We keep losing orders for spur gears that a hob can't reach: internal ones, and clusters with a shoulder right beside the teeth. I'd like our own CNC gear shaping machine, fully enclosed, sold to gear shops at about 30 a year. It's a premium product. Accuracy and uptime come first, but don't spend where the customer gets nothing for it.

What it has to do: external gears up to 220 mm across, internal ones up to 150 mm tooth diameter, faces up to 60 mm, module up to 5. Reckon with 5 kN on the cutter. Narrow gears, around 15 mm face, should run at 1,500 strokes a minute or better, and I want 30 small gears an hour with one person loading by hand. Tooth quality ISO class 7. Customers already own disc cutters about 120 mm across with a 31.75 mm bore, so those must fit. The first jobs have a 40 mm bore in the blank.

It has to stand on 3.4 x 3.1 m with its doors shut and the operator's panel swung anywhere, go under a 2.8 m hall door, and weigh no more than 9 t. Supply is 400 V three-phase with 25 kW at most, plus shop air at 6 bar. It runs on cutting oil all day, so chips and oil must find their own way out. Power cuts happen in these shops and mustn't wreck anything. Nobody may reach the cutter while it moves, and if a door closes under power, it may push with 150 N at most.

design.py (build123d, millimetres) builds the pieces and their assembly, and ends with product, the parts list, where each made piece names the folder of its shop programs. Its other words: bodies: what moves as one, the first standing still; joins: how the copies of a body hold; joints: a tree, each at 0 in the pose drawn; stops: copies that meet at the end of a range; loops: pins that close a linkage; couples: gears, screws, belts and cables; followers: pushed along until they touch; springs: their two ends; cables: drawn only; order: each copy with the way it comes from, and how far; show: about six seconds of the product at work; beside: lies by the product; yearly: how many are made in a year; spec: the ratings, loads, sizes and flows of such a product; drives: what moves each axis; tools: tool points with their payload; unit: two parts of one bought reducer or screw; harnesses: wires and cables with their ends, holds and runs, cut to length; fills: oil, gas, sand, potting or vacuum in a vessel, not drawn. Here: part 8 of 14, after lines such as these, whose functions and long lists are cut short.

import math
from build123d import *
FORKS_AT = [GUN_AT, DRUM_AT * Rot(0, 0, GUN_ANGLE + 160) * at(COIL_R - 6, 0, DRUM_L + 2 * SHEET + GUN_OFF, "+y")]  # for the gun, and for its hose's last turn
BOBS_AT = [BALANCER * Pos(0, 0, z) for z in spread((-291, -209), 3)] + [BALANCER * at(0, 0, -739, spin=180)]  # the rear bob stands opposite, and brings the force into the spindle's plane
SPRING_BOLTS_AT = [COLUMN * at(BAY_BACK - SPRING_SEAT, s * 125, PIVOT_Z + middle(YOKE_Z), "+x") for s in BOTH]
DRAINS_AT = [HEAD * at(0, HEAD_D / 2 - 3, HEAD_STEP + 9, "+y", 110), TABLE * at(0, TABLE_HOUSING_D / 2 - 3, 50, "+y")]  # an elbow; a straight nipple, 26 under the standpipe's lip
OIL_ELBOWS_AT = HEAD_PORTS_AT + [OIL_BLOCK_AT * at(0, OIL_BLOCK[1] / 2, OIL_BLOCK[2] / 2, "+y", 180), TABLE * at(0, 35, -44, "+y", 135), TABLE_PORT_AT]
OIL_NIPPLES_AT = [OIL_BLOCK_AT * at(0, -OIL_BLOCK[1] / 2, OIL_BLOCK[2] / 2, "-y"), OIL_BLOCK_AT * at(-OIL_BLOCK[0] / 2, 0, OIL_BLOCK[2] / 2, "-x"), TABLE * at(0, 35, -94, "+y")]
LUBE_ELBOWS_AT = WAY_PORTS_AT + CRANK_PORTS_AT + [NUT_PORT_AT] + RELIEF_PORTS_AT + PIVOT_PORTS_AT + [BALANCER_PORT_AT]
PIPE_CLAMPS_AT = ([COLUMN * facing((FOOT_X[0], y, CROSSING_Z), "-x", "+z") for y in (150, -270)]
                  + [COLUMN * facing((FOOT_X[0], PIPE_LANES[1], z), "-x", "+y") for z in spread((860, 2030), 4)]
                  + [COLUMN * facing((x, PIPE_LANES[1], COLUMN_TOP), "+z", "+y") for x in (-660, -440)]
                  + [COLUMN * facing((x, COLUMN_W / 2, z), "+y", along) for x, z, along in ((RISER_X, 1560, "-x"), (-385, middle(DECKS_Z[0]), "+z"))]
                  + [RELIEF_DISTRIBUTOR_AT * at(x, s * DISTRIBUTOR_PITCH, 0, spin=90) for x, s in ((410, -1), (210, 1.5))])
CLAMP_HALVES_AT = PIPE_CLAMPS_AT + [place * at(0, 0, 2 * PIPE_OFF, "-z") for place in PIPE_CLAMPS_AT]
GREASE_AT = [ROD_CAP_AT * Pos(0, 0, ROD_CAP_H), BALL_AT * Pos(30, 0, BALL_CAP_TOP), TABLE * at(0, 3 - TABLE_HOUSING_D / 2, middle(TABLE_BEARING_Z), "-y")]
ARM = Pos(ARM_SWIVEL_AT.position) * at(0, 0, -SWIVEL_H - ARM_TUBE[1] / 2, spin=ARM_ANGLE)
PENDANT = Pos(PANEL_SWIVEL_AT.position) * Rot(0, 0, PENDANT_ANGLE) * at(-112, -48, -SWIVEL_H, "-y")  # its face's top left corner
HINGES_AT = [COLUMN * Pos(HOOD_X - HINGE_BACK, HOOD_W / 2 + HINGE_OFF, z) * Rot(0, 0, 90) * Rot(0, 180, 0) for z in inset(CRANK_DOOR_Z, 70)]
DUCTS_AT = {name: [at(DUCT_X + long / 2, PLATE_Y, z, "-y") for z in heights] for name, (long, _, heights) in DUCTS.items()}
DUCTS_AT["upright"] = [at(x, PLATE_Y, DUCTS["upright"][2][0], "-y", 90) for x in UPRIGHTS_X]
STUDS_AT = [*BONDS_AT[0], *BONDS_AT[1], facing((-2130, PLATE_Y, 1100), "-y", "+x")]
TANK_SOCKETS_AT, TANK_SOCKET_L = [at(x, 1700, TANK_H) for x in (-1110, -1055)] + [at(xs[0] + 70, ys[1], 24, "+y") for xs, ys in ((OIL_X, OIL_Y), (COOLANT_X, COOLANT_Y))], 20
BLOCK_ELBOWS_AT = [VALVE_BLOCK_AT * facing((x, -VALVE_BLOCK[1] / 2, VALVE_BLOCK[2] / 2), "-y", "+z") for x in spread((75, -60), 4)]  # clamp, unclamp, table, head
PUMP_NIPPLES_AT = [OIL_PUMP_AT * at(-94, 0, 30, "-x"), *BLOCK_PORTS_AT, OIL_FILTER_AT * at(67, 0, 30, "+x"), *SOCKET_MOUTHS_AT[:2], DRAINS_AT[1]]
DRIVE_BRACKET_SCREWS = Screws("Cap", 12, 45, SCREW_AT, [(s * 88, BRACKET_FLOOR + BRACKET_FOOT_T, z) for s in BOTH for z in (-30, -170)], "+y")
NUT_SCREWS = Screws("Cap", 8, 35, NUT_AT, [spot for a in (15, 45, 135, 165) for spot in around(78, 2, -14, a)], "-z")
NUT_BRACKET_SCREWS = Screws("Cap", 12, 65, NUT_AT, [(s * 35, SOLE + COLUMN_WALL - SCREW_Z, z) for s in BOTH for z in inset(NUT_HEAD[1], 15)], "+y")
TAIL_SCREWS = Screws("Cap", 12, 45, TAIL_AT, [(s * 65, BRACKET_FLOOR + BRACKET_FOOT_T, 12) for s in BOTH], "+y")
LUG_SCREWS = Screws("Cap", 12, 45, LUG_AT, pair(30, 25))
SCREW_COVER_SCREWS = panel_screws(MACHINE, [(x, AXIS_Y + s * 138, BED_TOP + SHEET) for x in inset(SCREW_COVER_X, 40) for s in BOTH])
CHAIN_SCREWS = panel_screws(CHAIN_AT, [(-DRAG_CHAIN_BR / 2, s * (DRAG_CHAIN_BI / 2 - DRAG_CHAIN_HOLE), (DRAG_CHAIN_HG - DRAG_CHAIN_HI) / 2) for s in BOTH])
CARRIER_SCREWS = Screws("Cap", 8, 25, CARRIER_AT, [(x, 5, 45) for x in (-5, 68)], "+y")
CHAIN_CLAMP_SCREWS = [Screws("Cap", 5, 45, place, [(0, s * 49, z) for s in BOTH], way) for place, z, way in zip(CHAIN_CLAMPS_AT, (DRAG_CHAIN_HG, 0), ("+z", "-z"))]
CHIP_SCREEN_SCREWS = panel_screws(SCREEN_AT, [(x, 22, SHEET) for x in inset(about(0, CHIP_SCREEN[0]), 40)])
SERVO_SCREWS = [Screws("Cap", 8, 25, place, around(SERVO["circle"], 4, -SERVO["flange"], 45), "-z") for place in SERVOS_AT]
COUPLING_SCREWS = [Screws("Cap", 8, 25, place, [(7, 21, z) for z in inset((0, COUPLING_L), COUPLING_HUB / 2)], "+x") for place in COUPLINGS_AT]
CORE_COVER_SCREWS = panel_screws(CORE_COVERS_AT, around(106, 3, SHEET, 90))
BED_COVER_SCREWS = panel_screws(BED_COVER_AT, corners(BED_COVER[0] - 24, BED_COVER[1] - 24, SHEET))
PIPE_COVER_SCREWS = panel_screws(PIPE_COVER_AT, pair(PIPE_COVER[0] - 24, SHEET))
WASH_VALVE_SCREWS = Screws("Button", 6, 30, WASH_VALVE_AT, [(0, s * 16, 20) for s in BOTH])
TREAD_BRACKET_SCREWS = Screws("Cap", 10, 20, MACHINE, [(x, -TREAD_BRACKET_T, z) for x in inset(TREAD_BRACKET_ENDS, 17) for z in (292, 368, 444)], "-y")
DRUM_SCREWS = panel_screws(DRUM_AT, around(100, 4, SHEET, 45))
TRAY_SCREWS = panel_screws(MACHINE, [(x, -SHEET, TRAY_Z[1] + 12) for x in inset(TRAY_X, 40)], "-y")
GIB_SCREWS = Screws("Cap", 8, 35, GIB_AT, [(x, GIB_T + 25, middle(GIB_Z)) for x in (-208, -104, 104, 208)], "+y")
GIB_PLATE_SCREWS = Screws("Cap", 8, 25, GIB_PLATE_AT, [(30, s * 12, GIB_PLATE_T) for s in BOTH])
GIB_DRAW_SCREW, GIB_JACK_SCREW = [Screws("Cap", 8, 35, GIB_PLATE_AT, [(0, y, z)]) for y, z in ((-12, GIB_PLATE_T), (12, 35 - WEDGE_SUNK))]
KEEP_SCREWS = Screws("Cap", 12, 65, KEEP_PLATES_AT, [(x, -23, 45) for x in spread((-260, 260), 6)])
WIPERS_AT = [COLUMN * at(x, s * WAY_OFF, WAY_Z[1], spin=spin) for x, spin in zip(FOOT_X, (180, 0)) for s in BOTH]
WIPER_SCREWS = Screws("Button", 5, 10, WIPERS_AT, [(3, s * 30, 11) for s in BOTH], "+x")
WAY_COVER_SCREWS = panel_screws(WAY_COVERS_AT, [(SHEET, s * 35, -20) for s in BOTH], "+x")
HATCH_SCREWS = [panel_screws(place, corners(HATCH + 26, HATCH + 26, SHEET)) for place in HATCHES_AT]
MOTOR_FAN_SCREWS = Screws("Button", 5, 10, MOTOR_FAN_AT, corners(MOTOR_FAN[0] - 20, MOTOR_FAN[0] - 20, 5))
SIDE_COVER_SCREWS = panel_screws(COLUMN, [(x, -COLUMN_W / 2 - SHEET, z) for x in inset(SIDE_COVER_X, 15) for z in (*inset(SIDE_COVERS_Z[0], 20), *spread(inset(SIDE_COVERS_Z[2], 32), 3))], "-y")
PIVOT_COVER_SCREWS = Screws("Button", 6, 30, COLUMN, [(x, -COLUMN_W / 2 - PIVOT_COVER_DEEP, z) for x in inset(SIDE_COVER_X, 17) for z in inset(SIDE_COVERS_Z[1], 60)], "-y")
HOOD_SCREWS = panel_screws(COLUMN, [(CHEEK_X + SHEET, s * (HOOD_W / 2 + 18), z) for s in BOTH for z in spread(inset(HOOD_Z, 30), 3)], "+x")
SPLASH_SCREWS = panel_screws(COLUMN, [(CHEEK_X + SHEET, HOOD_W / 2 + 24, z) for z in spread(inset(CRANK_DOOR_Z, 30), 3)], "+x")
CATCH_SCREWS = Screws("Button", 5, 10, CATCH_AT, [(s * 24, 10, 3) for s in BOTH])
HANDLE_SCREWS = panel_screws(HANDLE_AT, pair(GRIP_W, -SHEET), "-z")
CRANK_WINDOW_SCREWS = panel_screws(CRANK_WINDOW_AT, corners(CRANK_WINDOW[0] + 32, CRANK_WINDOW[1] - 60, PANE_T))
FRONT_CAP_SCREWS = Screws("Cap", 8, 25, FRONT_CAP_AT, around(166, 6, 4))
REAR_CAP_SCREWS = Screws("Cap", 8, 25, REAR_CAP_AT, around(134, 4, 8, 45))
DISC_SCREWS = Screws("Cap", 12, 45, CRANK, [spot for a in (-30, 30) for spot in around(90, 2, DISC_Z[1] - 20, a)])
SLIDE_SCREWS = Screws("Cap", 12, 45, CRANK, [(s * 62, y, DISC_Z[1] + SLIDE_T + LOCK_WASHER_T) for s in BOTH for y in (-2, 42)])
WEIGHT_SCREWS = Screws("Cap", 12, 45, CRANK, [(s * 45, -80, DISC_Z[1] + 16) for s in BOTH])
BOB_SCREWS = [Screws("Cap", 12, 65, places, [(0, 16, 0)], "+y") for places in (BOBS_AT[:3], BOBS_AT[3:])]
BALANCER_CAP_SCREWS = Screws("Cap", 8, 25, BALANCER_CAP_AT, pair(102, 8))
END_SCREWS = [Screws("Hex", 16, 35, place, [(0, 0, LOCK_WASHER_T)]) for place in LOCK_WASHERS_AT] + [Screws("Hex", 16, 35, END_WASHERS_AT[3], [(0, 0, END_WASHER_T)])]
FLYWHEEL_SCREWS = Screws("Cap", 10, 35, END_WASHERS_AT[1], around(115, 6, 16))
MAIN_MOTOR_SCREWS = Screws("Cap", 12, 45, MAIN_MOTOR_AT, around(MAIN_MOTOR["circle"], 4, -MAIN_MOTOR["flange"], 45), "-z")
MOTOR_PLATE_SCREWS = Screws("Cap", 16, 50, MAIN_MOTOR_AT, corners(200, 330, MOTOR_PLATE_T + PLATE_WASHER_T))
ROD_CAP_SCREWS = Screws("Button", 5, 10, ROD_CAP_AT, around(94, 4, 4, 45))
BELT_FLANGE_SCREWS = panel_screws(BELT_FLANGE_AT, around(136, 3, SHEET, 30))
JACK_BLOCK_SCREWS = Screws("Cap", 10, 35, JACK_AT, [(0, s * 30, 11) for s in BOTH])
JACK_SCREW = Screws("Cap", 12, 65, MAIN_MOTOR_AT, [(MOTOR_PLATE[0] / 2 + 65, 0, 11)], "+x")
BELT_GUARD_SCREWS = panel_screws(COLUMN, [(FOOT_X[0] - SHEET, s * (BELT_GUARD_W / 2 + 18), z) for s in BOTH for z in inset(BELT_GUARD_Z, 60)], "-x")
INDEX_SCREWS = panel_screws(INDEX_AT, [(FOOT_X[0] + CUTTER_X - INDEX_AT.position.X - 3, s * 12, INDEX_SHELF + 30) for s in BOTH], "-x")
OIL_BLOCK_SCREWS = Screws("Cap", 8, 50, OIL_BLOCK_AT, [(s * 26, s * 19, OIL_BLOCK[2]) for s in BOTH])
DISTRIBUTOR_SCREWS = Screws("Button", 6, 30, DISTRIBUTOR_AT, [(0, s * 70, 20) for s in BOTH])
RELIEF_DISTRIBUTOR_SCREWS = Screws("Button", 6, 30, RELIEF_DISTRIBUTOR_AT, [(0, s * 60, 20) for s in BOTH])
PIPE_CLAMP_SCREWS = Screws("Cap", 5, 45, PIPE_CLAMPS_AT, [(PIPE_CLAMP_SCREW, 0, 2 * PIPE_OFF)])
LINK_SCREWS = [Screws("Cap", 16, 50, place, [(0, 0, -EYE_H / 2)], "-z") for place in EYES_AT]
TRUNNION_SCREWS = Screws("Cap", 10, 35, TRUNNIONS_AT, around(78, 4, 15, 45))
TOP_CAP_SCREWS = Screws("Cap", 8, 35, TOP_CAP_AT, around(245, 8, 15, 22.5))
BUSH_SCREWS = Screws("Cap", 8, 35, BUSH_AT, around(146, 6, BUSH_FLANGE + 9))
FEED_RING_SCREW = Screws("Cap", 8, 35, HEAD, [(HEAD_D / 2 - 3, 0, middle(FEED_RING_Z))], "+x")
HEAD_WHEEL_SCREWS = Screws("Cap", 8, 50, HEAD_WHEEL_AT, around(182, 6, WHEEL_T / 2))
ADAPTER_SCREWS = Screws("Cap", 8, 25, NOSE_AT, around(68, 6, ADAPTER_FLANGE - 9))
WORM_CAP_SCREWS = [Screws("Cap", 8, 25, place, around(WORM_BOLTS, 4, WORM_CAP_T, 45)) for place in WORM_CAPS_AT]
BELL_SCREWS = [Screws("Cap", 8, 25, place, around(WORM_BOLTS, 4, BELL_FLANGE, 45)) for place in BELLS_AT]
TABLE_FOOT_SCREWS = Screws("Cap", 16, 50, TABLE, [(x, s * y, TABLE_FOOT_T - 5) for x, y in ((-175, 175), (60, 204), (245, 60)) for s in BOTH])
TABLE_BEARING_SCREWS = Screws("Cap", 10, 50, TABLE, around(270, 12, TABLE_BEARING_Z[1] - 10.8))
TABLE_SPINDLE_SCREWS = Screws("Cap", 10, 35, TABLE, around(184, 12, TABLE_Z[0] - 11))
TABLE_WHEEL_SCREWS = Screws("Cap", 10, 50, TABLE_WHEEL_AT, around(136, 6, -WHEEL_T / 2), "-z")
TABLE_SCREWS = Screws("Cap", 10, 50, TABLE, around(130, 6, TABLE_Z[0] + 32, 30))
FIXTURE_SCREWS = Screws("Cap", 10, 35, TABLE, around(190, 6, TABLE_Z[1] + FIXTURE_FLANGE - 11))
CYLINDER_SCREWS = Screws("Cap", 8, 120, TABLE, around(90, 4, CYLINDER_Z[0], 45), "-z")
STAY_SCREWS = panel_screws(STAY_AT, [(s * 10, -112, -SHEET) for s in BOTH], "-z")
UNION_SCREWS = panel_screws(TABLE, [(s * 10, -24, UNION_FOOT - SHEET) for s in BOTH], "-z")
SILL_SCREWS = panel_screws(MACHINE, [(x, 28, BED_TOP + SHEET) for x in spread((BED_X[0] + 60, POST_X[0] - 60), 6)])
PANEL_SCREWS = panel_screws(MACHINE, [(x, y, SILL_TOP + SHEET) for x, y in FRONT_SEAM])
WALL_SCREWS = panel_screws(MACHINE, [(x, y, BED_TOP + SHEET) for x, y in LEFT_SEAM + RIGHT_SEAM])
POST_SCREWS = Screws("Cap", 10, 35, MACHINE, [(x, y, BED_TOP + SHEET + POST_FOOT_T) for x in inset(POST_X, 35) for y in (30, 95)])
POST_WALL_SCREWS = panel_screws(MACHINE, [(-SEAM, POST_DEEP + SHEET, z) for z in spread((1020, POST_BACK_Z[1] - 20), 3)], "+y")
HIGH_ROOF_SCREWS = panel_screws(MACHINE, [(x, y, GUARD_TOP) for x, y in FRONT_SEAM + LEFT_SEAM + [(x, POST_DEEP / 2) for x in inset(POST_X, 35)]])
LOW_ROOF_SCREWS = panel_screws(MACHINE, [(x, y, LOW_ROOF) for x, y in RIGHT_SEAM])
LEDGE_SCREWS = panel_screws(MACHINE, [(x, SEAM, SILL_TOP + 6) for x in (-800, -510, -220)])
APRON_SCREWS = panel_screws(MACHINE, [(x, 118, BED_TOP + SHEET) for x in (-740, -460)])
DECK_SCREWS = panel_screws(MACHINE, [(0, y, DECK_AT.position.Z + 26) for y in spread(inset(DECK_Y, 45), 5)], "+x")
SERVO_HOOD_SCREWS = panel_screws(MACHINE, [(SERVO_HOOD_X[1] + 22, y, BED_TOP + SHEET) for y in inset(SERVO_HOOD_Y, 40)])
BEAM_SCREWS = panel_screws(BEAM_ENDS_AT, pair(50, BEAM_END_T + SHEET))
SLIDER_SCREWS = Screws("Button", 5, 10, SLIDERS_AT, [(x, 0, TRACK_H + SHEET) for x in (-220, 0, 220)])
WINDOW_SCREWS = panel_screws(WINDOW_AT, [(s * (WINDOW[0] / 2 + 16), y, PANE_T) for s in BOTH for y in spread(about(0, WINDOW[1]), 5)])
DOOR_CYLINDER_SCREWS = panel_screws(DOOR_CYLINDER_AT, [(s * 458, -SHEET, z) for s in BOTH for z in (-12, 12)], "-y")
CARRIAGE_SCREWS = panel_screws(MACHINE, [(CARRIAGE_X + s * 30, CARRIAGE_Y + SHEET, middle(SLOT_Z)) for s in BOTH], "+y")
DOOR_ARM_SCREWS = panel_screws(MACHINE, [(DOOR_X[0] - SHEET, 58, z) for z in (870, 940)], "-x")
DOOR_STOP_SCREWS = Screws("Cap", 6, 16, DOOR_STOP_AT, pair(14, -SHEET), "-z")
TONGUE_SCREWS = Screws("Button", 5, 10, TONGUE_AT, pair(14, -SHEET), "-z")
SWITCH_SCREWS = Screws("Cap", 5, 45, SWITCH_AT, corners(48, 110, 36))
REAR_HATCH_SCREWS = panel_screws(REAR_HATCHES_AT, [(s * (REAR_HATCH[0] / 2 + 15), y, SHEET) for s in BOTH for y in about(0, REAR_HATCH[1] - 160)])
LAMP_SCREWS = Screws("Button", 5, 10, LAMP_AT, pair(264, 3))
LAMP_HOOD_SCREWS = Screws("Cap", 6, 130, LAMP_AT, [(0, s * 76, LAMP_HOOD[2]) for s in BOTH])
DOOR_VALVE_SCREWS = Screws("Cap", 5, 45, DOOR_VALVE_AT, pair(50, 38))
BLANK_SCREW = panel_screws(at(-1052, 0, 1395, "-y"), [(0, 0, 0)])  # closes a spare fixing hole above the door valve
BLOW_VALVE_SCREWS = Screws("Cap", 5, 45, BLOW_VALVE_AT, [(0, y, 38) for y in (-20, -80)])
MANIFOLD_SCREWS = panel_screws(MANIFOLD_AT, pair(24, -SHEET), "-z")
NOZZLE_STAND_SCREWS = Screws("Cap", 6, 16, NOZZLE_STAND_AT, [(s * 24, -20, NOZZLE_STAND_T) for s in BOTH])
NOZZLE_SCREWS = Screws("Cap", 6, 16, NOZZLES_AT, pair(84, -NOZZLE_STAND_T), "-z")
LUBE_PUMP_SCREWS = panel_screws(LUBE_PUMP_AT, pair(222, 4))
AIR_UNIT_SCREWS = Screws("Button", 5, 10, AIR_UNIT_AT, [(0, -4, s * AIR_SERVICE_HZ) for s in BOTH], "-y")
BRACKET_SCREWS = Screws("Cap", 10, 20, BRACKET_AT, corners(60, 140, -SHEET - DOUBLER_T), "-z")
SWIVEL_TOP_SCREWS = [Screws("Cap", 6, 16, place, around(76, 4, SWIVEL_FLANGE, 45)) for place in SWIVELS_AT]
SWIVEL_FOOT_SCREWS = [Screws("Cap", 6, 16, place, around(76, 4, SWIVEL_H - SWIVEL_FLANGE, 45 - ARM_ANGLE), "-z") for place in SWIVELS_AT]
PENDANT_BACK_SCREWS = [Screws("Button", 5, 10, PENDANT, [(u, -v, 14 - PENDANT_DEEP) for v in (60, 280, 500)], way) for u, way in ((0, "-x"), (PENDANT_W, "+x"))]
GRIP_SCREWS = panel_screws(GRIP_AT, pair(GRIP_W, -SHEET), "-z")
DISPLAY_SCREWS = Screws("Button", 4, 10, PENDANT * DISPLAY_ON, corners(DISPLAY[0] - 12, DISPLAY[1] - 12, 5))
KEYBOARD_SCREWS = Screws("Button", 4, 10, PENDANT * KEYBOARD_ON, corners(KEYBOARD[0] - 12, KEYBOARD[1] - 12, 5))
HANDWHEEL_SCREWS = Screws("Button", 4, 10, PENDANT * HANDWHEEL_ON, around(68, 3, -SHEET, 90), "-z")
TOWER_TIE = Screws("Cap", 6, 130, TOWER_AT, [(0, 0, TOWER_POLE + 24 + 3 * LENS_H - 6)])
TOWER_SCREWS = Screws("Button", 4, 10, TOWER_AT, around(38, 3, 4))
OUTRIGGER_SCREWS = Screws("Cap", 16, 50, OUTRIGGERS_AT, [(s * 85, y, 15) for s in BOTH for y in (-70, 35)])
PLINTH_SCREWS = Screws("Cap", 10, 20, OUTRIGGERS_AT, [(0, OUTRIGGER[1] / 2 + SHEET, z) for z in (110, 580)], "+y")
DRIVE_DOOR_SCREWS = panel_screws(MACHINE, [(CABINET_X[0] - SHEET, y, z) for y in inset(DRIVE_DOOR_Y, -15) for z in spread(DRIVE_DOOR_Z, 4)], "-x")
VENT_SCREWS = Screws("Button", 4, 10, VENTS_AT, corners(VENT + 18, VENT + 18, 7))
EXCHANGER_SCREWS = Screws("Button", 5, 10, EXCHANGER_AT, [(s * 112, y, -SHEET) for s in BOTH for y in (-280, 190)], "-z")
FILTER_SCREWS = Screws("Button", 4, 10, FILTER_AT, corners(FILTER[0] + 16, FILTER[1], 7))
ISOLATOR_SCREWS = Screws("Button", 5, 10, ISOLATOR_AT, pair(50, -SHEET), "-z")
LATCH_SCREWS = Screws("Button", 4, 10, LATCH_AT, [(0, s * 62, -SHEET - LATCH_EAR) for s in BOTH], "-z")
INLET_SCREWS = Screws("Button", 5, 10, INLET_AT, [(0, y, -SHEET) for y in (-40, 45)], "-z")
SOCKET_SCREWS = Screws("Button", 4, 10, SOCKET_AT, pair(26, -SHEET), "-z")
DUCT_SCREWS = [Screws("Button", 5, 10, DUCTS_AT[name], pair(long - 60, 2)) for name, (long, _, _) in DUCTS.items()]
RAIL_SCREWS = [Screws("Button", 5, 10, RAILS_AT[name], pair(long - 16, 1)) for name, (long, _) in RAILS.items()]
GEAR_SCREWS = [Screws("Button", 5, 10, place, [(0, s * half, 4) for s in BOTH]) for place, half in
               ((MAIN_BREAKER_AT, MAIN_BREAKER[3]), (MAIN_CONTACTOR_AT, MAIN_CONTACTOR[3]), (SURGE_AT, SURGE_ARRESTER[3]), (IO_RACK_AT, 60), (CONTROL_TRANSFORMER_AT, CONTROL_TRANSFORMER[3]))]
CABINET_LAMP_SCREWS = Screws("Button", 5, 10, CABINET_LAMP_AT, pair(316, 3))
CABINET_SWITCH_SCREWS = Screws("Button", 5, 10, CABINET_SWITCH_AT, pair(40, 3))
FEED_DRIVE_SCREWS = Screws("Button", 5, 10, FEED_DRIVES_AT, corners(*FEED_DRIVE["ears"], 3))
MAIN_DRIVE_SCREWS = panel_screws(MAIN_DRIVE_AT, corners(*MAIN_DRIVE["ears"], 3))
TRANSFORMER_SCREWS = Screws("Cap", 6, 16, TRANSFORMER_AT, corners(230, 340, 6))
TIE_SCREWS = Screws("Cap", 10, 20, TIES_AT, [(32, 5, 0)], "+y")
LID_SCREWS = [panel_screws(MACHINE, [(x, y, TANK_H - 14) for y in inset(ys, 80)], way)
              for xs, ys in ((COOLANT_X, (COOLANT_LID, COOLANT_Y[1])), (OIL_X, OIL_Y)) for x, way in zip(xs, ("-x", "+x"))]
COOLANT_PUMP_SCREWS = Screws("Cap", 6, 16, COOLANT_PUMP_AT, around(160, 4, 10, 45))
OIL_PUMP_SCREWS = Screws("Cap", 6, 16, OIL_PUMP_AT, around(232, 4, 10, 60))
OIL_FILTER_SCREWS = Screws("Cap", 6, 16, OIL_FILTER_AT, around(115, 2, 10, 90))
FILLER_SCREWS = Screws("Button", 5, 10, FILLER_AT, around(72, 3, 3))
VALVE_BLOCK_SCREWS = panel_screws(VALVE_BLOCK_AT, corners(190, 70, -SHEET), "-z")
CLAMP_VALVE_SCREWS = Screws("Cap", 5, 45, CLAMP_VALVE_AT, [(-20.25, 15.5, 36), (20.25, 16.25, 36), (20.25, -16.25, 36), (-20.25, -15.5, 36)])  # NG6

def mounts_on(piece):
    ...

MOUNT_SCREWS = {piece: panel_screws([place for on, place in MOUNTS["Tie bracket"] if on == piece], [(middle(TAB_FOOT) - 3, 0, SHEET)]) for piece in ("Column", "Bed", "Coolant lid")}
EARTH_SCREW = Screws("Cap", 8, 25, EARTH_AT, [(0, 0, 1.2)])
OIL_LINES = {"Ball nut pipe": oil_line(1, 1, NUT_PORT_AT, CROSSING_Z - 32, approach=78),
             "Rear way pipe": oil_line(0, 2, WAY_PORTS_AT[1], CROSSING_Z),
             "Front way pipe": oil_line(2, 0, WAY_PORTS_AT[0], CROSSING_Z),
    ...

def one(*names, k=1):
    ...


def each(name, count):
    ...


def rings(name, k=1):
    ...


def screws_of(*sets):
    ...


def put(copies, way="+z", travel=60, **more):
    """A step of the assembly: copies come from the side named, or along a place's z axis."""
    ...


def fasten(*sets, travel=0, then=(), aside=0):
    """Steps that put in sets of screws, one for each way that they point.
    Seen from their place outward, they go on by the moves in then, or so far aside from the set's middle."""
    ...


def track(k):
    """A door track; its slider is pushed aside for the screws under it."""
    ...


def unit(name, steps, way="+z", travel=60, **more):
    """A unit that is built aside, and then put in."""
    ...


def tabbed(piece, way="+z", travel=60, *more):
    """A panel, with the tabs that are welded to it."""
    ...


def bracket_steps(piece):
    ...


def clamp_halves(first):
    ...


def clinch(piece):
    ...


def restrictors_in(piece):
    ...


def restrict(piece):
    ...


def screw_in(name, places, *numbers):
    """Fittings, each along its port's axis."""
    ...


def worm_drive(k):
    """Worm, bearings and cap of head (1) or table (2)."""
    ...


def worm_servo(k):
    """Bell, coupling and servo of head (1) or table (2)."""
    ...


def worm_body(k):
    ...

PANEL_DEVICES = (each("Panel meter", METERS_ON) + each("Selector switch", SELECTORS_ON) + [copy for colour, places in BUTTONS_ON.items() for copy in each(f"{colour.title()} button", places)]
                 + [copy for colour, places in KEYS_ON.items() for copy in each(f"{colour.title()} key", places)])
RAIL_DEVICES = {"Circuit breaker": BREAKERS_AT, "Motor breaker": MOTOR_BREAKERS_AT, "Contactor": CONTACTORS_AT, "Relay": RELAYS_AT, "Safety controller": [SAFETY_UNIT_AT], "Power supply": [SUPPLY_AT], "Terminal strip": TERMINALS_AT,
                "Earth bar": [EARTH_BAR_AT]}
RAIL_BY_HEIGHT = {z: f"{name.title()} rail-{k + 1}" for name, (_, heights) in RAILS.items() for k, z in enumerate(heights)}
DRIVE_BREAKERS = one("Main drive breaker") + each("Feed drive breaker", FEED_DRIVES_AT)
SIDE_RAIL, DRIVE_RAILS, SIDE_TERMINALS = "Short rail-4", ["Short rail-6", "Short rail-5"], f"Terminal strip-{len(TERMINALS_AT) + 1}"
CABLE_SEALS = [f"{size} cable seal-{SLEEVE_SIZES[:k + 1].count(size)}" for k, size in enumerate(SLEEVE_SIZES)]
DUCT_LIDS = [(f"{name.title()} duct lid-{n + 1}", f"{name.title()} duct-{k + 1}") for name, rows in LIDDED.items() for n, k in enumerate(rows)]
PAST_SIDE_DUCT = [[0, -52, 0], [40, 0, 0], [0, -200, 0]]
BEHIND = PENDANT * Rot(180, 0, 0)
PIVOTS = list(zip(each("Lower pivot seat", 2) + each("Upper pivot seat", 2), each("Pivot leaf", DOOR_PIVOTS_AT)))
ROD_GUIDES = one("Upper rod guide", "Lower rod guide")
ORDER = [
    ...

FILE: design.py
    *fasten(DRIVE_BRACKET_SCREWS, TAIL_SCREWS), put(each("Dowel", 2)), *unit("screw cover", [put("Screw cover"), put("Screw cover end", "+x")]), *fasten(SCREW_COVER_SCREWS),
    # table
    *unit("table", [
        put("Table housing"), put("Worm jet", "+y"), put(rings("Table bearing"), "+z", 80), *fasten(TABLE_BEARING_SCREWS), put("Table spindle", "+z", 180), *fasten(TABLE_SPINDLE_SCREWS),
        put("Table worm wheel", "-z", 140), *fasten(TABLE_WHEEL_SCREWS), *worm_drive(2), *worm_servo(2),
        put(one("Clamp cylinder", "Clamp piston", "Rotary union"), "-z", 140), *fasten(CYLINDER_SCREWS), put("Table oil pan", "-z", 190),
        put("Work table"), *fasten(TABLE_SCREWS),
        *screw_in("Oil nipple", OIL_NIPPLES_AT, 3), *screw_in("Oil elbow", OIL_ELBOWS_AT, 4, 5), *screw_in("Pump nipple", PUMP_NIPPLES_AT, 7), *screw_in("Grease nipple", GREASE_AT, 3)], "+z", 300),
    *fasten(TABLE_FOOT_SCREWS), put(["Dowel-3", "Dowel-4"]),
    put("Union stay", path=[[0, 0, -40], [0, -700, 0]]), *fasten(STAY_SCREWS, UNION_SCREWS, travel=60, then=[(0, -700, 0)]),
    put("Fixture"), *fasten(FIXTURE_SCREWS), put("Collet"), put("Drawbar", "+z", 430), put("Work gear", "+z", 90),
    # column, stroke drive and relief
    *unit("column", [put("Column"), put(each("Way liner", 2), "-z"), put("Gib", "-z"), *fasten(GIB_SCREWS), put("Stop lug", "-z"), *fasten(LUG_SCREWS)], "+z", 100),
    put("Keep plate-1", "-y", 90), put("Keep plate-2", "+y", 90), *fasten(KEEP_SCREWS, travel=155), *fasten(NUT_BRACKET_SCREWS, travel=400, then=[(0, -500, 0)]),
    put("Taper gib", "-x", 600), put("Gib plate", "-x"), *fasten(GIB_PLATE_SCREWS, GIB_JACK_SCREW, GIB_DRAW_SCREW),
    put(each("Way wiper", WIPERS_AT), "+z", 120), *fasten(WIPER_SCREWS), put(each("Way cover", 2), "+z", 120), *fasten(WAY_COVER_SCREWS),
    *unit("crankshaft", [put("Crankshaft"), put(rings("Front bearing"), "-x", 830), put("Front lock nut", "-x", 800), put("Cam key", "+z", 20), put("Relief cam", "-x", 650),
                         put("Cam circlip", "-x", 620), put("Cam key-2", "+z", 20), put("Balancer gear-1", "-x", 180)], "+x", 980),
    put("Front cap", "+x", 150), *fasten(FRONT_CAP_SCREWS), put(rings("Rear bearing"), "-x", 130), put("Rear lock nut", "-x", 110), put("Rear cap", "-x", 110), *fasten(REAR_CAP_SCREWS),
    put("Relief bush-1", path=[[0, 0, -200], [0, 300, 0]]), put("Relief bush-2", "+z", 340),
    *unit("relief shaft", [put("Relief shaft"), put("Cam lever", "+z", 90), put("Relief pin", "+y", 100), put(one("Roller stud", "Roller"), "+x", 40)], "+z", 850),
    put("Cam circlip-2", path=[[0, 0, -150], [0, 360, 0]]),
    put(rings("Pin bearing", 3), path=[[-280, 0, 0], [0, 0, 300]]), put(each("Balancer bob", 3), path=[[0, -40, 0], [-200, 0, 0], [0, 0, 80], [0, 60, 0], [0, 0, 300]]),
    *[put(copy, path=[[250, 0, 0], [0, 0, 20], [0, 10, 0], [0, 0, 300]]) for copy in ("Balancer gear-2", "Balancer bob-4")],
    *unit("balancer", [put("Balancer shaft"), put("Cam key-3", "+z", 20)], "-x", 720),
    *fasten(BOB_SCREWS[0], travel=80, then=[(-200, 0, 0), (0, 0, 200)]), *fasten(BOB_SCREWS[1], travel=80, then=[(0, -50, 0), (250, 0, 0), (0, 0, 350)]),
    put(rings("Pin bearing", 2), "-x"), put("Balancer cap", "-x"), *fasten(BALANCER_CAP_SCREWS),
    put("Relief spring", "+y", 230), put("Spring plug-1", "+y", 160), put("Spring plug-2", "+y", 160),
    put("Crank disc", "+x", 130), *fasten(DISC_SCREWS), *unit("crank slide", [put("Crank slide"), put("Stroke screw", "-z")], "+x", 100),
    put(each("Slide washer", SLIDE_SCREWS.places), "+x"), *fasten(SLIDE_SCREWS), put("Balance weight", "+x", 80), *fasten(WEIGHT_SCREWS),
    put("Pulley key", "+z", 20), *unit("pulley", [put("Crank pulley"), put("Belt flange", "+x"), *fasten(BELT_FLANGE_SCREWS)], "-x", 80),
    put("End washer-2", "-x", 20), put("Lock washer-2", "-x", 20), *fasten(END_SCREWS[1]),
    *unit("main motor", [put("Motor plate"), put(one("Main motor case", "Main motor shaft"), "+x", 130), *fasten(MAIN_MOTOR_SCREWS),
                         put("Motor pulley", "-x", 100), put("End washer-3", "-x", 20), put("Lock washer-3", "-x", 20), *fasten(END_SCREWS[2])], "-x", 320),
    put(each("Plate washer", MOTOR_PLATE_SCREWS.places), "-x"), *fasten(MOTOR_PLATE_SCREWS), put("Belt", "-x", 120), put("Flywheel", "-x"), *fasten(FLYWHEEL_SCREWS),
    *unit("jack", [put("Jack block"), *fasten(JACK_SCREW)], path=[[0, 0, 5], [0, 400, 0]]), *fasten(JACK_BLOCK_SCREWS),
    *unit("index", [put("Index bracket"), put("Index sensor"), put("Sensor nut-1", "-z"), put("Sensor nut-2")]), *fasten(INDEX_SCREWS),
    *unit("link", [put("Relief link"), put(one("Link eye ring", "Link eye ball"), "+z", 30), put(one("Link eye ring", "Link eye ball", k=2), "+z", 30)], "+x", 580), *fasten(LINK_SCREWS[0]),
    # cutter head
    *unit("head", [
        put("Head housing"), put(rings("Pivot bearing"), "-y", 30), put(rings("Pivot bearing", 2), "+y", 30),
        *unit("sleeve", [put("Guide sleeve"), *restrict("Guide sleeve"), put("Cutter worm wheel", "+z", 220), *fasten(HEAD_WHEEL_SCREWS), put(rings("Sleeve bearing"), "-z", 80)], "+z", 340),
        put("Oil feed ring", "+z", 180), *fasten(FEED_RING_SCREW), put(rings("Sleeve bearing", 2), "+z", 70), put("Sleeve preload ring"), put("Head cap"), *fasten(TOP_CAP_SCREWS), *worm_drive(1),
        *unit("bush", [put("Spindle bush"), *restrict("Spindle bush"), put("Bush ring-2", "+z", 160), put("Bush ring-1")], "-z", 180),
        *screw_in("Oil elbow", OIL_ELBOWS_AT, 1, 2), *screw_in("Drain elbow", DRAINS_AT, 1),
        *unit("spindle", [put("Cutter spindle"), put(["Pulley key-2", "Pulley key-3"], "+y", 20), put("Spur guide", "+z", 210), put("Guide lock nut"), put("Ball seat"), put("Ball stud"), put("Ball cap", "+z", 150),
                          put("Set screw", "-x", 20), put("Stud nut"), *screw_in("Grease nipple", GREASE_AT, 2)], "+z", 570),
        *unit("seal ring", [put("Seal ring"), put("Spindle seal", "+z", 20), put("Bush ring-3", "+z", 20), put("Spindle scraper", "-z", 20)], "-z"), *fasten(BUSH_SCREWS),
        *unit("rod", [put("Connecting rod"), put(rings("Pin bearing"), "+x", 40), put("Pin seal", "-x", 20)], "+z", 90)], "+x", 260),
    *[step for k, way, inward in ((1, "-y", "+y"), (2, "+y", "-y")) for step in unit(f"trunnion {k}", [put(f"Trunnion-{k}"), put(f"Pivot preload ring-{k}", inward, 30)], way, 180)],
    *fasten(TRUNNION_SCREWS), *fasten(LINK_SCREWS[1], travel=225, then=[(0, -560, 0)]),
    put(["Relief spring-2", "Relief spring-3"], "+x", 200), put(["Plate washer-5", "Plate washer-6"], path=[[20, 0, 0], [0, 0, -30], [200, 0, 0]]), put(each("Shoulder screw", SPRING_BOLTS_AT), "+x", 250),
    put("End washer-1", "+x", 20), put("Lock washer-1", "+x", 20), *fasten(END_SCREWS[0]),
    put("Rod cap", "+x"), *fasten(ROD_CAP_SCREWS), *screw_in("Grease nipple", GREASE_AT, 1), *worm_servo(1),
    put("Cutter adapter", "-z", 30), *fasten(ADAPTER_SCREWS, travel=60, then=[(0, -500, 0)]), put("Cutter", "-z", 30), put("End washer-4", "-z", 30),
    *fasten(END_SCREWS[3], travel=45, then=[(0, -500, 0)]),
    # column covers and drag chain
    put("Belt guard", "-x", 150), *fasten(BELT_GUARD_SCREWS), *unit("oil block", [put("Oil block"), *screw_in("Oil nipple", OIL_NIPPLES_AT, 1, 2), *screw_in("Oil elbow", OIL_ELBOWS_AT, 3)], "+y"),
    *fasten(OIL_BLOCK_SCREWS), put("Oil pressure switch", "+y"),
    *screw_in("Lube elbow", LUBE_ELBOWS_AT, 1, 2, 3, 4, 6, 7, 8, 9, 10),
    *bracket_steps("Bed"), put("Drag chain"), *fasten(CHAIN_SCREWS, then=[(80, 0, 0), (0, 300, 0)]), put("Chain carrier", "+y"), *fasten(CARRIER_SCREWS),
    put(each("Hose clamp", 2), "+y", 300), *fasten(*CHAIN_CLAMP_SCREWS, then=[(0, 350, 0)]), put("Chip screen", "+y", 400), *fasten(CHIP_SCREEN_SCREWS),
    put("Column hatch-1", "-y"), put(["Column hatch-2", "Motor hatch-1"], "+y"), put("Top hatch"), *fasten(HATCH_SCREWS[0], *HATCH_SCREWS[2:]), put("Motor fan", "+y"), *fasten(MOTOR_FAN_SCREWS),
    put("Drip nozzle", "+z", 165), put(["Grommet-2", "Grommet-3"], "+y"), *bracket_steps("Column"),
    *clamp_halves(0), put("Ball nut pipe", path=[[0, 0, 10], [-16, 0, 0], [0, 40, 0], [-340, 0, 0]]), put("Lube distributor", path=[[10, 0, 0], [0, 60, 0]]), *fasten(DISTRIBUTOR_SCREWS),
    put(one("Rear way pipe", "Front way pipe"), "-x", 340), put(one("Rear bearing pipe", "Cam pipe", "Front bearing pipe"), path=[[-16, 0, 0], [0, 0, 80], [0, 400, 0]]),
    put("Lube riser", path=[[0, 0, 10], [0, 80, 0]]), put("Relief distributor", path=[[0, 0, 10], [0, 60, 0]]), *fasten(RELIEF_DISTRIBUTOR_SCREWS),
    put(one("Lower bush pipe", "Upper bush pipe"), path=[[10, 0, 0], [0, 80, 0]]), put(one("Front pivot pipe", "Rear pivot pipe", "Balancer pipe"), path=[[10, 0, 0], [0, 20, 0], [0, 0, 200]]),
    *clamp_halves(len(PIPE_CLAMPS_AT)), *fasten(PIPE_CLAMP_SCREWS),
    put(each("Cover spacer", 4), "-y"), put(one("Lower side cover", "Upper side cover", "Pivot cover"), "-y"), *fasten(SIDE_COVER_SCREWS, PIVOT_COVER_SCREWS),
    put("Head hood", "+x", 140), *fasten(HOOD_SCREWS), put("Door catch", "+x"), *fasten(CATCH_SCREWS),
    *unit("crank door", [put("Splash plate"), *[put(one("Hinge frame half", "Hinge door half", k=k), "+x") for k in (1, 2)],
                         put("Crank door", "-y"), put("Crank window", "-x", 160), *fasten(CRANK_WINDOW_SCREWS), put("Bow handle-2", "-y"), *fasten(HANDLE_SCREWS)], "+x", 140), *fasten(SPLASH_SCREWS),
    # guard and door
    put("Servo hood", "+z", 140), *fasten(SERVO_HOOD_SCREWS),
    put("Nozzle stand"), *fasten(NOZZLE_STAND_SCREWS), put("Nozzle bar"), *fasten(NOZZLE_SCREWS), put("Apron", "-y", 200), *fasten(APRON_SCREWS),
    *unit("sill", [put("Sill"), put(one("Door cylinder", "Door carriage"), "+y", 130), *fasten(DOOR_CYLINDER_SCREWS), put("Number plate", "-y")], "-y", 120), *fasten(SILL_SCREWS),
    *track(1), put("Sill ledge"), *fasten(LEDGE_SCREWS),
    *unit("corner post", [put("Corner post"), put(one("Post doubler", "Post foot", "Post back"), "+y", 130), put(mounts_on("Post back"), "+y")], "-y", 170),
    *fasten(POST_SCREWS), put("Coolant manifold", "-x"), *fasten(MANIFOLD_SCREWS, travel=40, then=[(0, 100, 0), (300, 0, 0)]),
    *unit("arm bracket", [put("Arm bracket"), put("Bracket foot", "+y"), put("Bracket cap", "-y")], "-y"), *fasten(BRACKET_SCREWS),
    *tabbed("Left wall", "-x"), put(WALL_SCREWS.copies[:4], "+z", 14), *tabbed("Left rear wall", "+y"), put(WALL_SCREWS.copies[4:7], path=[[0, 0, 180], [0, -50, 0], [0, 0, 1600]]),
    *unit("beam", [put("Roof beam"), put(mounts_on("Roof beam"), "-y", 100), put("Small grommet-4", "+y"), put("Beam end-1", "-x"), put("Beam end-2", "+x")], path=[[40, 0, 0], [0, 0, 300]]),
    put("Chip deck", "+x", 400), *tabbed("Right wall", "+x"), *fasten(BEAM_SCREWS, DECK_SCREWS, POST_WALL_SCREWS), put(WALL_SCREWS.copies[7:11], path=[[0, 0, 60], [-60, 0, 0], [0, 1400, 0]]),
    put("Seam seal", path=[[20, 0, 0], [0, 100, 0]]), *tabbed("Right rear wall", "+y"), put(WALL_SCREWS.copies[11:], path=[[0, 0, 180], [0, -50, 0], [0, 0, 1600]]),
    *track(2), put("Lubrication pump", path=[[40, 0, 0], [0, -400, 0]]), *fasten(LUBE_PUMP_SCREWS),
    *unit("door", [put("Door leaf"), put("Door roof", "+y"), put("Window", "+y"), *fasten(WINDOW_SCREWS), put(one("Door stop", "Switch tongue"), "-y"), *fasten(DOOR_STOP_SCREWS, TONGUE_SCREWS)], "-y", 700),
    put(SLIDER_SCREWS.copies[:3], path=[[0, 0, 40], [0, 40, 0], [600, 0, 0], [0, -300, 0]]), put(SLIDER_SCREWS.copies[3:], "+z", 12), put("Door arm", "-x"), *fasten(CARRIAGE_SCREWS, DOOR_ARM_SCREWS),
    *unit("front panel", [put("Front panel"), put("Sight pane", "+y")], "-y"), *fasten(PANEL_SCREWS), put(one("Rating plate", "Oil chart plate") + each("Notice plate", 2), "-y"),
    *unit("work roof", [put("Work roof"), clinch("Work roof")]), *fasten(LOW_ROOF_SCREWS),
    put("Work lamp"), *fasten(LAMP_SCREWS), put("Lamp hood"), *fasten(LAMP_HOOD_SCREWS),
    put("Grommet-4", "+x"), put(["Air service unit-1", "Small grommet-5", "Small grommet-6"], "+y"), *fasten(AIR_UNIT_SCREWS),
    put("Switch plate", "-y"), put("Door switch", "-y"), *fasten(SWITCH_SCREWS),
    put(one("Door valve", "Blow valve"), "-y"), *fasten(DOOR_VALVE_SCREWS, BLANK_SCREW, BLOW_VALVE_SCREWS),
    # pendant
    put(one("Swivel base", "Swivel rotor"), "-z"), *fasten(SWIVEL_TOP_SCREWS[0], aside=90),
    *unit("arm", [put("Pendant arm"), put("Arm grommet"), put("Arm cap-1", ARM * Rot(0, -90, 0)), put("Arm cap-2", ARM * Rot(0, 90, 0))], "-z"), *fasten(SWIVEL_FOOT_SCREWS[0], aside=90),
    put(one("Swivel base", "Swivel rotor", k=2), "-z"), *fasten(SWIVEL_TOP_SCREWS[1], aside=90),
    *unit("pendant", [
        put("Pendant case"), put("Pendant doubler", BEHIND, 120), put("Pendant bezel", PENDANT), put(mounts_on("Pendant case"), BEHIND, 120),
        put(one("Display unit", "Screen", "Soft key row"), PENDANT, 80), put(one("Keyboard", "Keyboard keys"), PENDANT),
        put("Handwheel", PENDANT), put("Bow handle", "-z"), *fasten(DISPLAY_SCREWS, KEYBOARD_SCREWS, HANDWHEEL_SCREWS, GRIP_SCREWS),
        put(PANEL_DEVICES, PENDANT), put(one("Stop button", "Stop button head"), PENDANT)], "-z"),
    *fasten(SWIVEL_FOOT_SCREWS[1], aside=90),
    # cabinet
    *[step for k in (1, 2) for step in unit(f"outrigger {k}", [put(f"Outrigger foot-{k}"), put(f"Outrigger-{k}", "-x")], "-x")], *fasten(OUTRIGGER_SCREWS),
    *unit("cabinet", [
        put("Cabinet plinth"), clinch("Cabinet plinth"), put(mounts_on("Cabinet plinth")), *tabbed("Cabinet right side"), put(one("Drive plate", "Cable shelf") + DRIVE_RAILS, "-x"),
        *tabbed("Switchgear plate", "-x"), put(["Tie comb-1", "Earth stud-5"], "-y"), put(one("Cabinet lintel", "Cabinet sill") + ["Earth stud-3"], "-x"),
        *unit("left side", [put("Cabinet left side"), put([SIDE_RAIL] + one("Side duct", "Earth stud") + mounts_on("Cabinet left side"), "+x"), put(one("Side duct strap", "Side duct shoe"), "+x")], "-x"),
        *tabbed("Cabinet back", "+y"), *tabbed("Cabinet roof"), put("Cabinet hood"), put("Grommet-1", "+y"), put(each("Small grommet", 3), "-y"),
        *[put(list(halves), way, 90) for halves, way in zip(PIVOTS, ("-x", "+x") * 2)],
        put(one("Mains inlet", "Valve socket"), "+x"), *fasten(INLET_SCREWS, SOCKET_SCREWS, travel=60, then=[(0, 0, -100), (0, -300, 0)]),
        put("Upright duct-1", path=PAST_SIDE_DUCT),
        put([copy for name, places in DUCTS_AT.items() for copy in each(f"{name.title()} duct", places) if copy != "Upright duct-1"] + list(RAIL_BY_HEIGHT.values()), "-y", 100), *fasten(*DUCT_SCREWS, *RAIL_SCREWS),
        put(one("Main breaker", "Main contactor", "Surge arrester", "Control transformer"), "-y", 220), put(["Io rack-1"] + each("Io plug", 6), "-y", 220), *fasten(*GEAR_SCREWS),
        put([copy for name, places in RAIL_DEVICES.items() for copy in each(name, places)], "-y", 220),
        put(one("Cabinet lamp", "Cabinet door switch"), "-y"), *fasten(CABINET_LAMP_SCREWS, CABINET_SWITCH_SCREWS),
        put("Transformer", path=[[0, 0, 220], [-500, 0, 0]]), *fasten(TRANSFORMER_SCREWS, travel=400, then=[(-700, 0, 0)]),
        put(each("Feed drive", 3) + one("Main drive") + DRIVE_BREAKERS, "-x", 640), *fasten(FEED_DRIVE_SCREWS, MAIN_DRIVE_SCREWS)],
        path=[[0, 0, 130], [-700, 0, 0]]),
    *fasten(PLINTH_SCREWS, travel=500, then=[(0, -100, 0), (-750, 0, 0)]), put(SIDE_TERMINALS, path=[[22, 0, 0], [0, -200, 0]]),
    put(CABLE_SEALS, "-x", 40), *fasten(EARTH_SCREW),
    # coolant and oil units, and the fittings on the bed's front
    *unit("coolant unit", [put("Coolant tank"), put("Coolant tank side-1", "-x"), put("Coolant tank side-2", "+x"),
                           put("Tank tie-1", "+x"), put("Tank handle", "-y"), put("Tank socket-4", "+y"), put("Drain plug-2", "+y"),
                           *unit("coolant lid", [put("Coolant lid"), clinch("Coolant lid")]), *fasten(*LID_SCREWS[:2]),
                           put("Coolant pump", "+z", 200), *fasten(COOLANT_PUMP_SCREWS),
                           *bracket_steps("Coolant lid"), put("Chip conveyor", "+z", 500)], "+y", 1400),
    *unit("oil unit", [put("Oil tank"), put("Oil tank side-1", "-x"), put("Oil tank side-2", "+x"),
                       put("Tank tie-2", "-x"), put("Tank tie-3", "+x"), put("Oil level gauge", "+y"), put(each("Gauge nut", 2), "-y"),
                       put("Tank baffle", "+z", 240), put("Tank socket-3", "+y"), put("Drain plug-1", "+y"),
                       *unit("oil lid", [put("Oil lid"), put(each("Tank socket", 2)), clinch("Oil lid"), put("Filler cap", "+z", 100), *fasten(FILLER_SCREWS),
                                         put("Valve block"), *fasten(VALVE_BLOCK_SCREWS), put("Clamp valve"), *fasten(CLAMP_VALVE_SCREWS)]), *fasten(*LID_SCREWS[2:]),
                       put(one("Oil pump", "Return filter"), "+z", 200), *fasten(OIL_PUMP_SCREWS, aside=90), *fasten(OIL_FILTER_SCREWS),
                       put("Accumulator"), *screw_in("Pump nipple", PUMP_NIPPLES_AT, *range(1, 7)), *screw_in("Oil elbow", OIL_ELBOWS_AT + BLOCK_ELBOWS_AT, *range(6, 10))], "+y"),
    *fasten(TIE_SCREWS), put(each("Core cover", 2) + one("Bed cover", "Pipe cover", "Drip tray", "Wash valve"), "-y"), *fasten(CORE_COVER_SCREWS, BED_COVER_SCREWS, PIPE_COVER_SCREWS, TRAY_SCREWS, WASH_VALVE_SCREWS),
    *unit("tread", [put("Tread"), put("Left tread bracket", "-x"), put("Right tread bracket", "+x")], "-y"), *fasten(TREAD_BRACKET_SCREWS),
    *unit("drum", [put("Drum cheek-1"), put("Drum core", "-y"), put("Drum cheek-2", "-y"), put(each("Gun fork", FORKS_AT), "-y")], "-y"), *fasten(DRUM_SCREWS), put(one("Spray gun", "Conduit body"), "-y"),
    # the machine is wired, and closed
    put("Pendant back", BEHIND), *fasten(*PENDANT_BACK_SCREWS),
    put("Tower pole"), *fasten(TOWER_SCREWS), put("Green lens"), put("Amber lens"), put("Red lens"), *fasten(TOWER_TIE),
    put("Upright duct lid-1", path=[[0, -52, 0], [0, 0, -45], [40, 0, 0], [0, -200, 0]]), put([lid for lid, _ in DUCT_LIDS if lid != "Upright duct lid-1"], "-y", 200),
    # the hatches and the roof, through which the wiring was fitted
    put("Vent hatch", path=[[0, -100, 0], [750, 0, 0], [0, -300, 0]]), *fasten(HATCH_SCREWS[1], travel=100, then=[(750, 0, 0), (0, -300, 0)]),
    put(one("Column roof", "Post cap"), "+z", 150), *fasten(HIGH_ROOF_SCREWS), put(each("Wall hatch", 2), "+y"), put("Wall hatch-3", "+x"), *fasten(REAR_HATCH_SCREWS),
    # cabinet doors; the narrow one is hung with its latch open
    *unit("wide door", [put("Wide cabinet door"), put(["Overlap strip-1", "Earth stud-2"], "+y"), put("Wide door gasket", "+y"),
                        put(one("Heat exchanger", "Exchanger fan"), "+y"), put("Door filter", "+y"), *fasten(EXCHANGER_SCREWS, FILTER_SCREWS)], "-y", 120),
    *unit("narrow door", [put("Narrow cabinet door"), put(["Earth stud-4", *ROD_GUIDES], "+y"), put("Narrow door gasket", "+y"), put(one("Isolator handle", "Cabinet latch", "Latch handle"), "-y", 80),
                          put("Latch gear", "+y"), *fasten(ISOLATOR_SCREWS, LATCH_SCREWS, travel=60), put("Upper latch rod", "+z", 1000), put("Lower latch rod", "-z", 1000)], "-y", 120),
    put("Drive cover", "-x"), *fasten(DRIVE_DOOR_SCREWS), put(each("Filter fan", 2), "-x", 120), *fasten(VENT_SCREWS),
    put("Cylinder cover", "-y"),
]

BODIES = {
    "frame": ["Bed-1"],

    "ball screw": one("Ball screw", "Screw support inner", "Screw lock nut", "Tail bearing inner", "Tail circlip") + one("Coupling", "Feed servo shaft", k=3) + COUPLING_SCREWS[2].copies,
    "column": one("Column", "Ball nut", "Nut bracket", "Lower side cover", "Upper side cover", "Pivot cover", "Head hood", "Splash plate", "Door catch", "Front cap", "Rear cap",
                  "Front bearing outer", "Rear bearing outer", "Motor plate", "Main motor case", "Belt", "Chain carrier", "Stop lug", "Jack block", "Belt guard",
                  "Index bracket", "Index sensor", "Oil block", "Oil pressure switch", "Lube distributor", "Relief distributor", "Drip nozzle", *OIL_LINES,
                  "Gib", "Taper gib", "Gib plate", "Balancer cap", "Motor fan")
    + [copy for name in ("Way liner", "Keep plate", "Way cover", "Relief bush", "Trunnion", "Pivot bearing inner", "Pivot preload ring", "Spring plug", "Shoulder screw", "Sensor nut", "Oil nipple") for copy in each(name, 2)]
    + ["Pin bearing outer-2", "Pin bearing outer-3"] + each("Relief spring", 3)
    + each("Column hatch", 2) + one("Top hatch", "Motor hatch", "Vent hatch") + ["Grommet-2", "Grommet-3", "Hose clamp-2"] + mounts_on("Column") + each("Plate washer", MOTOR_PLATE_SCREWS.places + SPRING_BOLTS_AT)
    + each("Way wiper", WIPERS_AT) + each("Lube elbow", LUBE_ELBOWS_AT) + each("Pipe clamp half", CLAMP_HALVES_AT) + each("Cover spacer", 4) + each("Hinge frame half", HINGES_AT) + ["Oil elbow-3"]
    + screws_of(NUT_SCREWS, NUT_BRACKET_SCREWS, GIB_SCREWS, KEEP_SCREWS, WAY_COVER_SCREWS, *HATCH_SCREWS, SIDE_COVER_SCREWS, PIVOT_COVER_SCREWS, HOOD_SCREWS, SPLASH_SCREWS, CATCH_SCREWS,
                FRONT_CAP_SCREWS, REAR_CAP_SCREWS, MAIN_MOTOR_SCREWS, MOTOR_PLATE_SCREWS, TRUNNION_SCREWS, CARRIER_SCREWS, WIPER_SCREWS,
                LUG_SCREWS, JACK_BLOCK_SCREWS, JACK_SCREW, BELT_GUARD_SCREWS, INDEX_SCREWS, OIL_BLOCK_SCREWS, DISTRIBUTOR_SCREWS, PIPE_CLAMP_SCREWS, MOUNT_SCREWS["Column"], CHAIN_CLAMP_SCREWS[1],
                GIB_PLATE_SCREWS, GIB_DRAW_SCREW, GIB_JACK_SCREW, BALANCER_CAP_SCREWS, RELIEF_DISTRIBUTOR_SCREWS, MOTOR_FAN_SCREWS),
    "crank": one("Crankshaft", "Front bearing inner", "Rear bearing inner", "Pin bearing inner", "Front lock nut", "Rear lock nut", "Crank disc", "Crank slide", "Stroke screw", "Balance weight", "Crank pulley",
                 "Flywheel", "Pulley key", "Relief cam", "Cam circlip", "Belt flange", "Balancer gear") + each("Cam key", 2)
    + each("End washer", 2) + each("Lock washer", 2) + each("Slide washer", SLIDE_SCREWS.places)
    + screws_of(DISC_SCREWS, BELT_FLANGE_SCREWS, SLIDE_SCREWS, WEIGHT_SCREWS, FLYWHEEL_SCREWS, *END_SCREWS[:2]),
    "main rotor": one("Main motor shaft", "Motor pulley") + one("End washer", "Lock washer", k=3) + END_SCREWS[2].copies,
    "balancer": ["Balancer shaft-1", "Balancer gear-2", "Cam key-3", "Pin bearing inner-2", "Pin bearing inner-3"] + each("Balancer bob", BOBS_AT) + screws_of(*BOB_SCREWS),
    "rod": one("Connecting rod", "Pin bearing outer", "Ball stud", "Stud nut", "Rod cap", "Pin seal", "Grease nipple") + ROD_CAP_SCREWS.copies,
    "relief shaft": one("Relief shaft", "Cam lever", "Roller stud", "Link eye ball", "Relief pin") + ["Cam circlip-2"] + LINK_SCREWS[0].copies,
    "roller": ["Roller-1"],
    "link": ["Relief link-1"] + each("Link eye ring", 2),
    "head": one("Head housing", "Head cap", "Spindle bush", "Seal ring", "Spindle seal", "Worm cap", "Motor bell", "Worm seal", "Feed servo case", "Oil feed ring", "Spindle scraper", "Drain elbow")
    + ["Link eye ball-2", "Worm ring-1", "Worm ring-3", "Bush ring-3", "Sleeve preload ring-1", *restrictors_in("Spindle bush")]
    + [copy for name in ("Pivot bearing outer", "Sleeve bearing outer", "Worm bearing outer", "Worm spacer", "Bush ring", "Oil elbow") for copy in each(name, 2)]
    + screws_of(TOP_CAP_SCREWS, BUSH_SCREWS, FEED_RING_SCREW, WORM_CAP_SCREWS[0], BELL_SCREWS[0], SERVO_SCREWS[0], LINK_SCREWS[1]),
    "guide sleeve": one("Guide sleeve", "Cutter worm wheel") + each("Sleeve bearing inner", 2) + HEAD_WHEEL_SCREWS.copies + list(restrictors_in("Guide sleeve")),
    "cutter worm": worm_body(1),
    "spindle": one("Cutter spindle", "Spur guide", "Guide lock nut", "Ball seat", "Ball cap", "Set screw", "Cutter adapter", "Cutter") + ["Pulley key-2", "Pulley key-3", "End washer-4", "Grease nipple-2"] + screws_of(ADAPTER_SCREWS, END_SCREWS[3]),
    "table": one("Table spindle", "Table bearing inner", "Table worm wheel", "Work table", "Fixture", "Collet", "Work gear", "Clamp cylinder")
    + screws_of(TABLE_SPINDLE_SCREWS, TABLE_WHEEL_SCREWS, TABLE_SCREWS, FIXTURE_SCREWS, CYLINDER_SCREWS),
    "table worm": worm_body(2),
    "drawbar": one("Drawbar", "Clamp piston"),
    "door": one("Door leaf", "Door roof", "Window", "Door stop", "Switch tongue", "Door arm", "Door carriage") + each("Door slider", 2)
    + screws_of(SLIDER_SCREWS, WINDOW_SCREWS, CARRIAGE_SCREWS, DOOR_ARM_SCREWS, DOOR_STOP_SCREWS, TONGUE_SCREWS),
    "crank door": one("Crank door", "Crank window") + ["Bow handle-2"] + each("Hinge door half", HINGES_AT) + screws_of(HANDLE_SCREWS, CRANK_WINDOW_SCREWS),
    "arm": ["Pendant arm-1", "Arm grommet-1", "Swivel rotor-1", "Swivel base-2"] + each("Arm cap", 2) + screws_of(SWIVEL_FOOT_SCREWS[0], SWIVEL_TOP_SCREWS[1]),
    "pendant": one("Pendant case", "Pendant doubler", "Pendant bezel", "Pendant back", "Bow handle", "Display unit", "Screen", "Soft key row", "Keyboard", "Keyboard keys", "Handwheel",
                   "Stop button", "Stop button head") + ["Swivel rotor-2"] + PANEL_DEVICES + mounts_on("Pendant case")
    + screws_of(SWIVEL_FOOT_SCREWS[1], *PENDANT_BACK_SCREWS, GRIP_SCREWS, DISPLAY_SCREWS, KEYBOARD_SCREWS, HANDWHEEL_SCREWS),
    "conduit body": one("Conduit body"),
    "wide door": one("Wide cabinet door", "Heat exchanger", "Exchanger fan", "Door filter", "Overlap strip", "Wide door gasket") + ["Pivot leaf-1", "Pivot leaf-3", "Earth stud-2"] + screws_of(EXCHANGER_SCREWS, FILTER_SCREWS),
    "narrow door": one("Narrow cabinet door", "Isolator handle", "Cabinet latch", "Latch gear", "Narrow door gasket") + ROD_GUIDES + ["Pivot leaf-2", "Pivot leaf-4", "Earth stud-4"] + screws_of(ISOLATOR_SCREWS, LATCH_SCREWS),
    "latch": one("Latch handle"),
    "upper rod": one("Upper latch rod"),
    "lower rod": one("Lower latch rod"),
}

HUNG = [("Cabinet left side", "Wide cabinet door"), ("Cabinet right side", "Narrow cabinet door"), ("Splash plate", "Crank door")]
PIPE_FITTINGS = ([("Lube distributor-1", far_end) for far_end in ("Lube elbow-5", "Lube elbow-2", "Lube elbow-1", "Lube elbow-3", "Drip nozzle-1", "Lube elbow-4", "Relief distributor-1")]
                 + [("Relief distributor-1", far_end) for far_end in each("Lube elbow", LUBE_ELBOWS_AT)[5:]])
JOINS = [
    *[[a, b, "weld"] for a, b in (
        one("Tread", "Left tread bracket"), one("Tread", "Right tread bracket"), one("Door leaf", "Door roof"), one("Arm bracket", "Bracket foot"), one("Arm bracket", "Bracket cap"),
        one("Pendant case", "Pendant bezel"), one("Cabinet roof", "Cabinet hood"), one("Drive plate", "Cabinet right side"), ["Tank tie-1", "Coolant tank side-2"],
        one("Cable shelf", "Cabinet right side"), one("Tie comb", "Switchgear plate"), one("Cabinet sill", "Cabinet plinth"), one("Overlap strip", "Wide cabinet door"),
        one("Screw cover end", "Screw cover"), *[one(f"Post {plate}", "Corner post") for plate in ("doubler", "foot", "back")],
        one("Pendant doubler", "Pendant case"), one("Tank baffle", "Oil tank"), one("Tank handle", "Coolant tank"), *[[fork, "Drum cheek-2"] for fork in each("Gun fork", FORKS_AT)])],
    *[[on, stud, "weld"] for stud, on in zip(each("Earth stud", STUDS_AT), one(*HUNG[0], *HUNG[1], "Switchgear plate"))],
    *[[socket, on, "weld"] for socket, on in zip(each("Tank socket", TANK_SOCKETS_AT), one("Oil lid", "Oil lid", "Oil tank", "Coolant tank"))],
    *[[*one(f"{name} door gasket", f"{name} cabinet door"), "glue"] for name in ("Wide", "Narrow")],
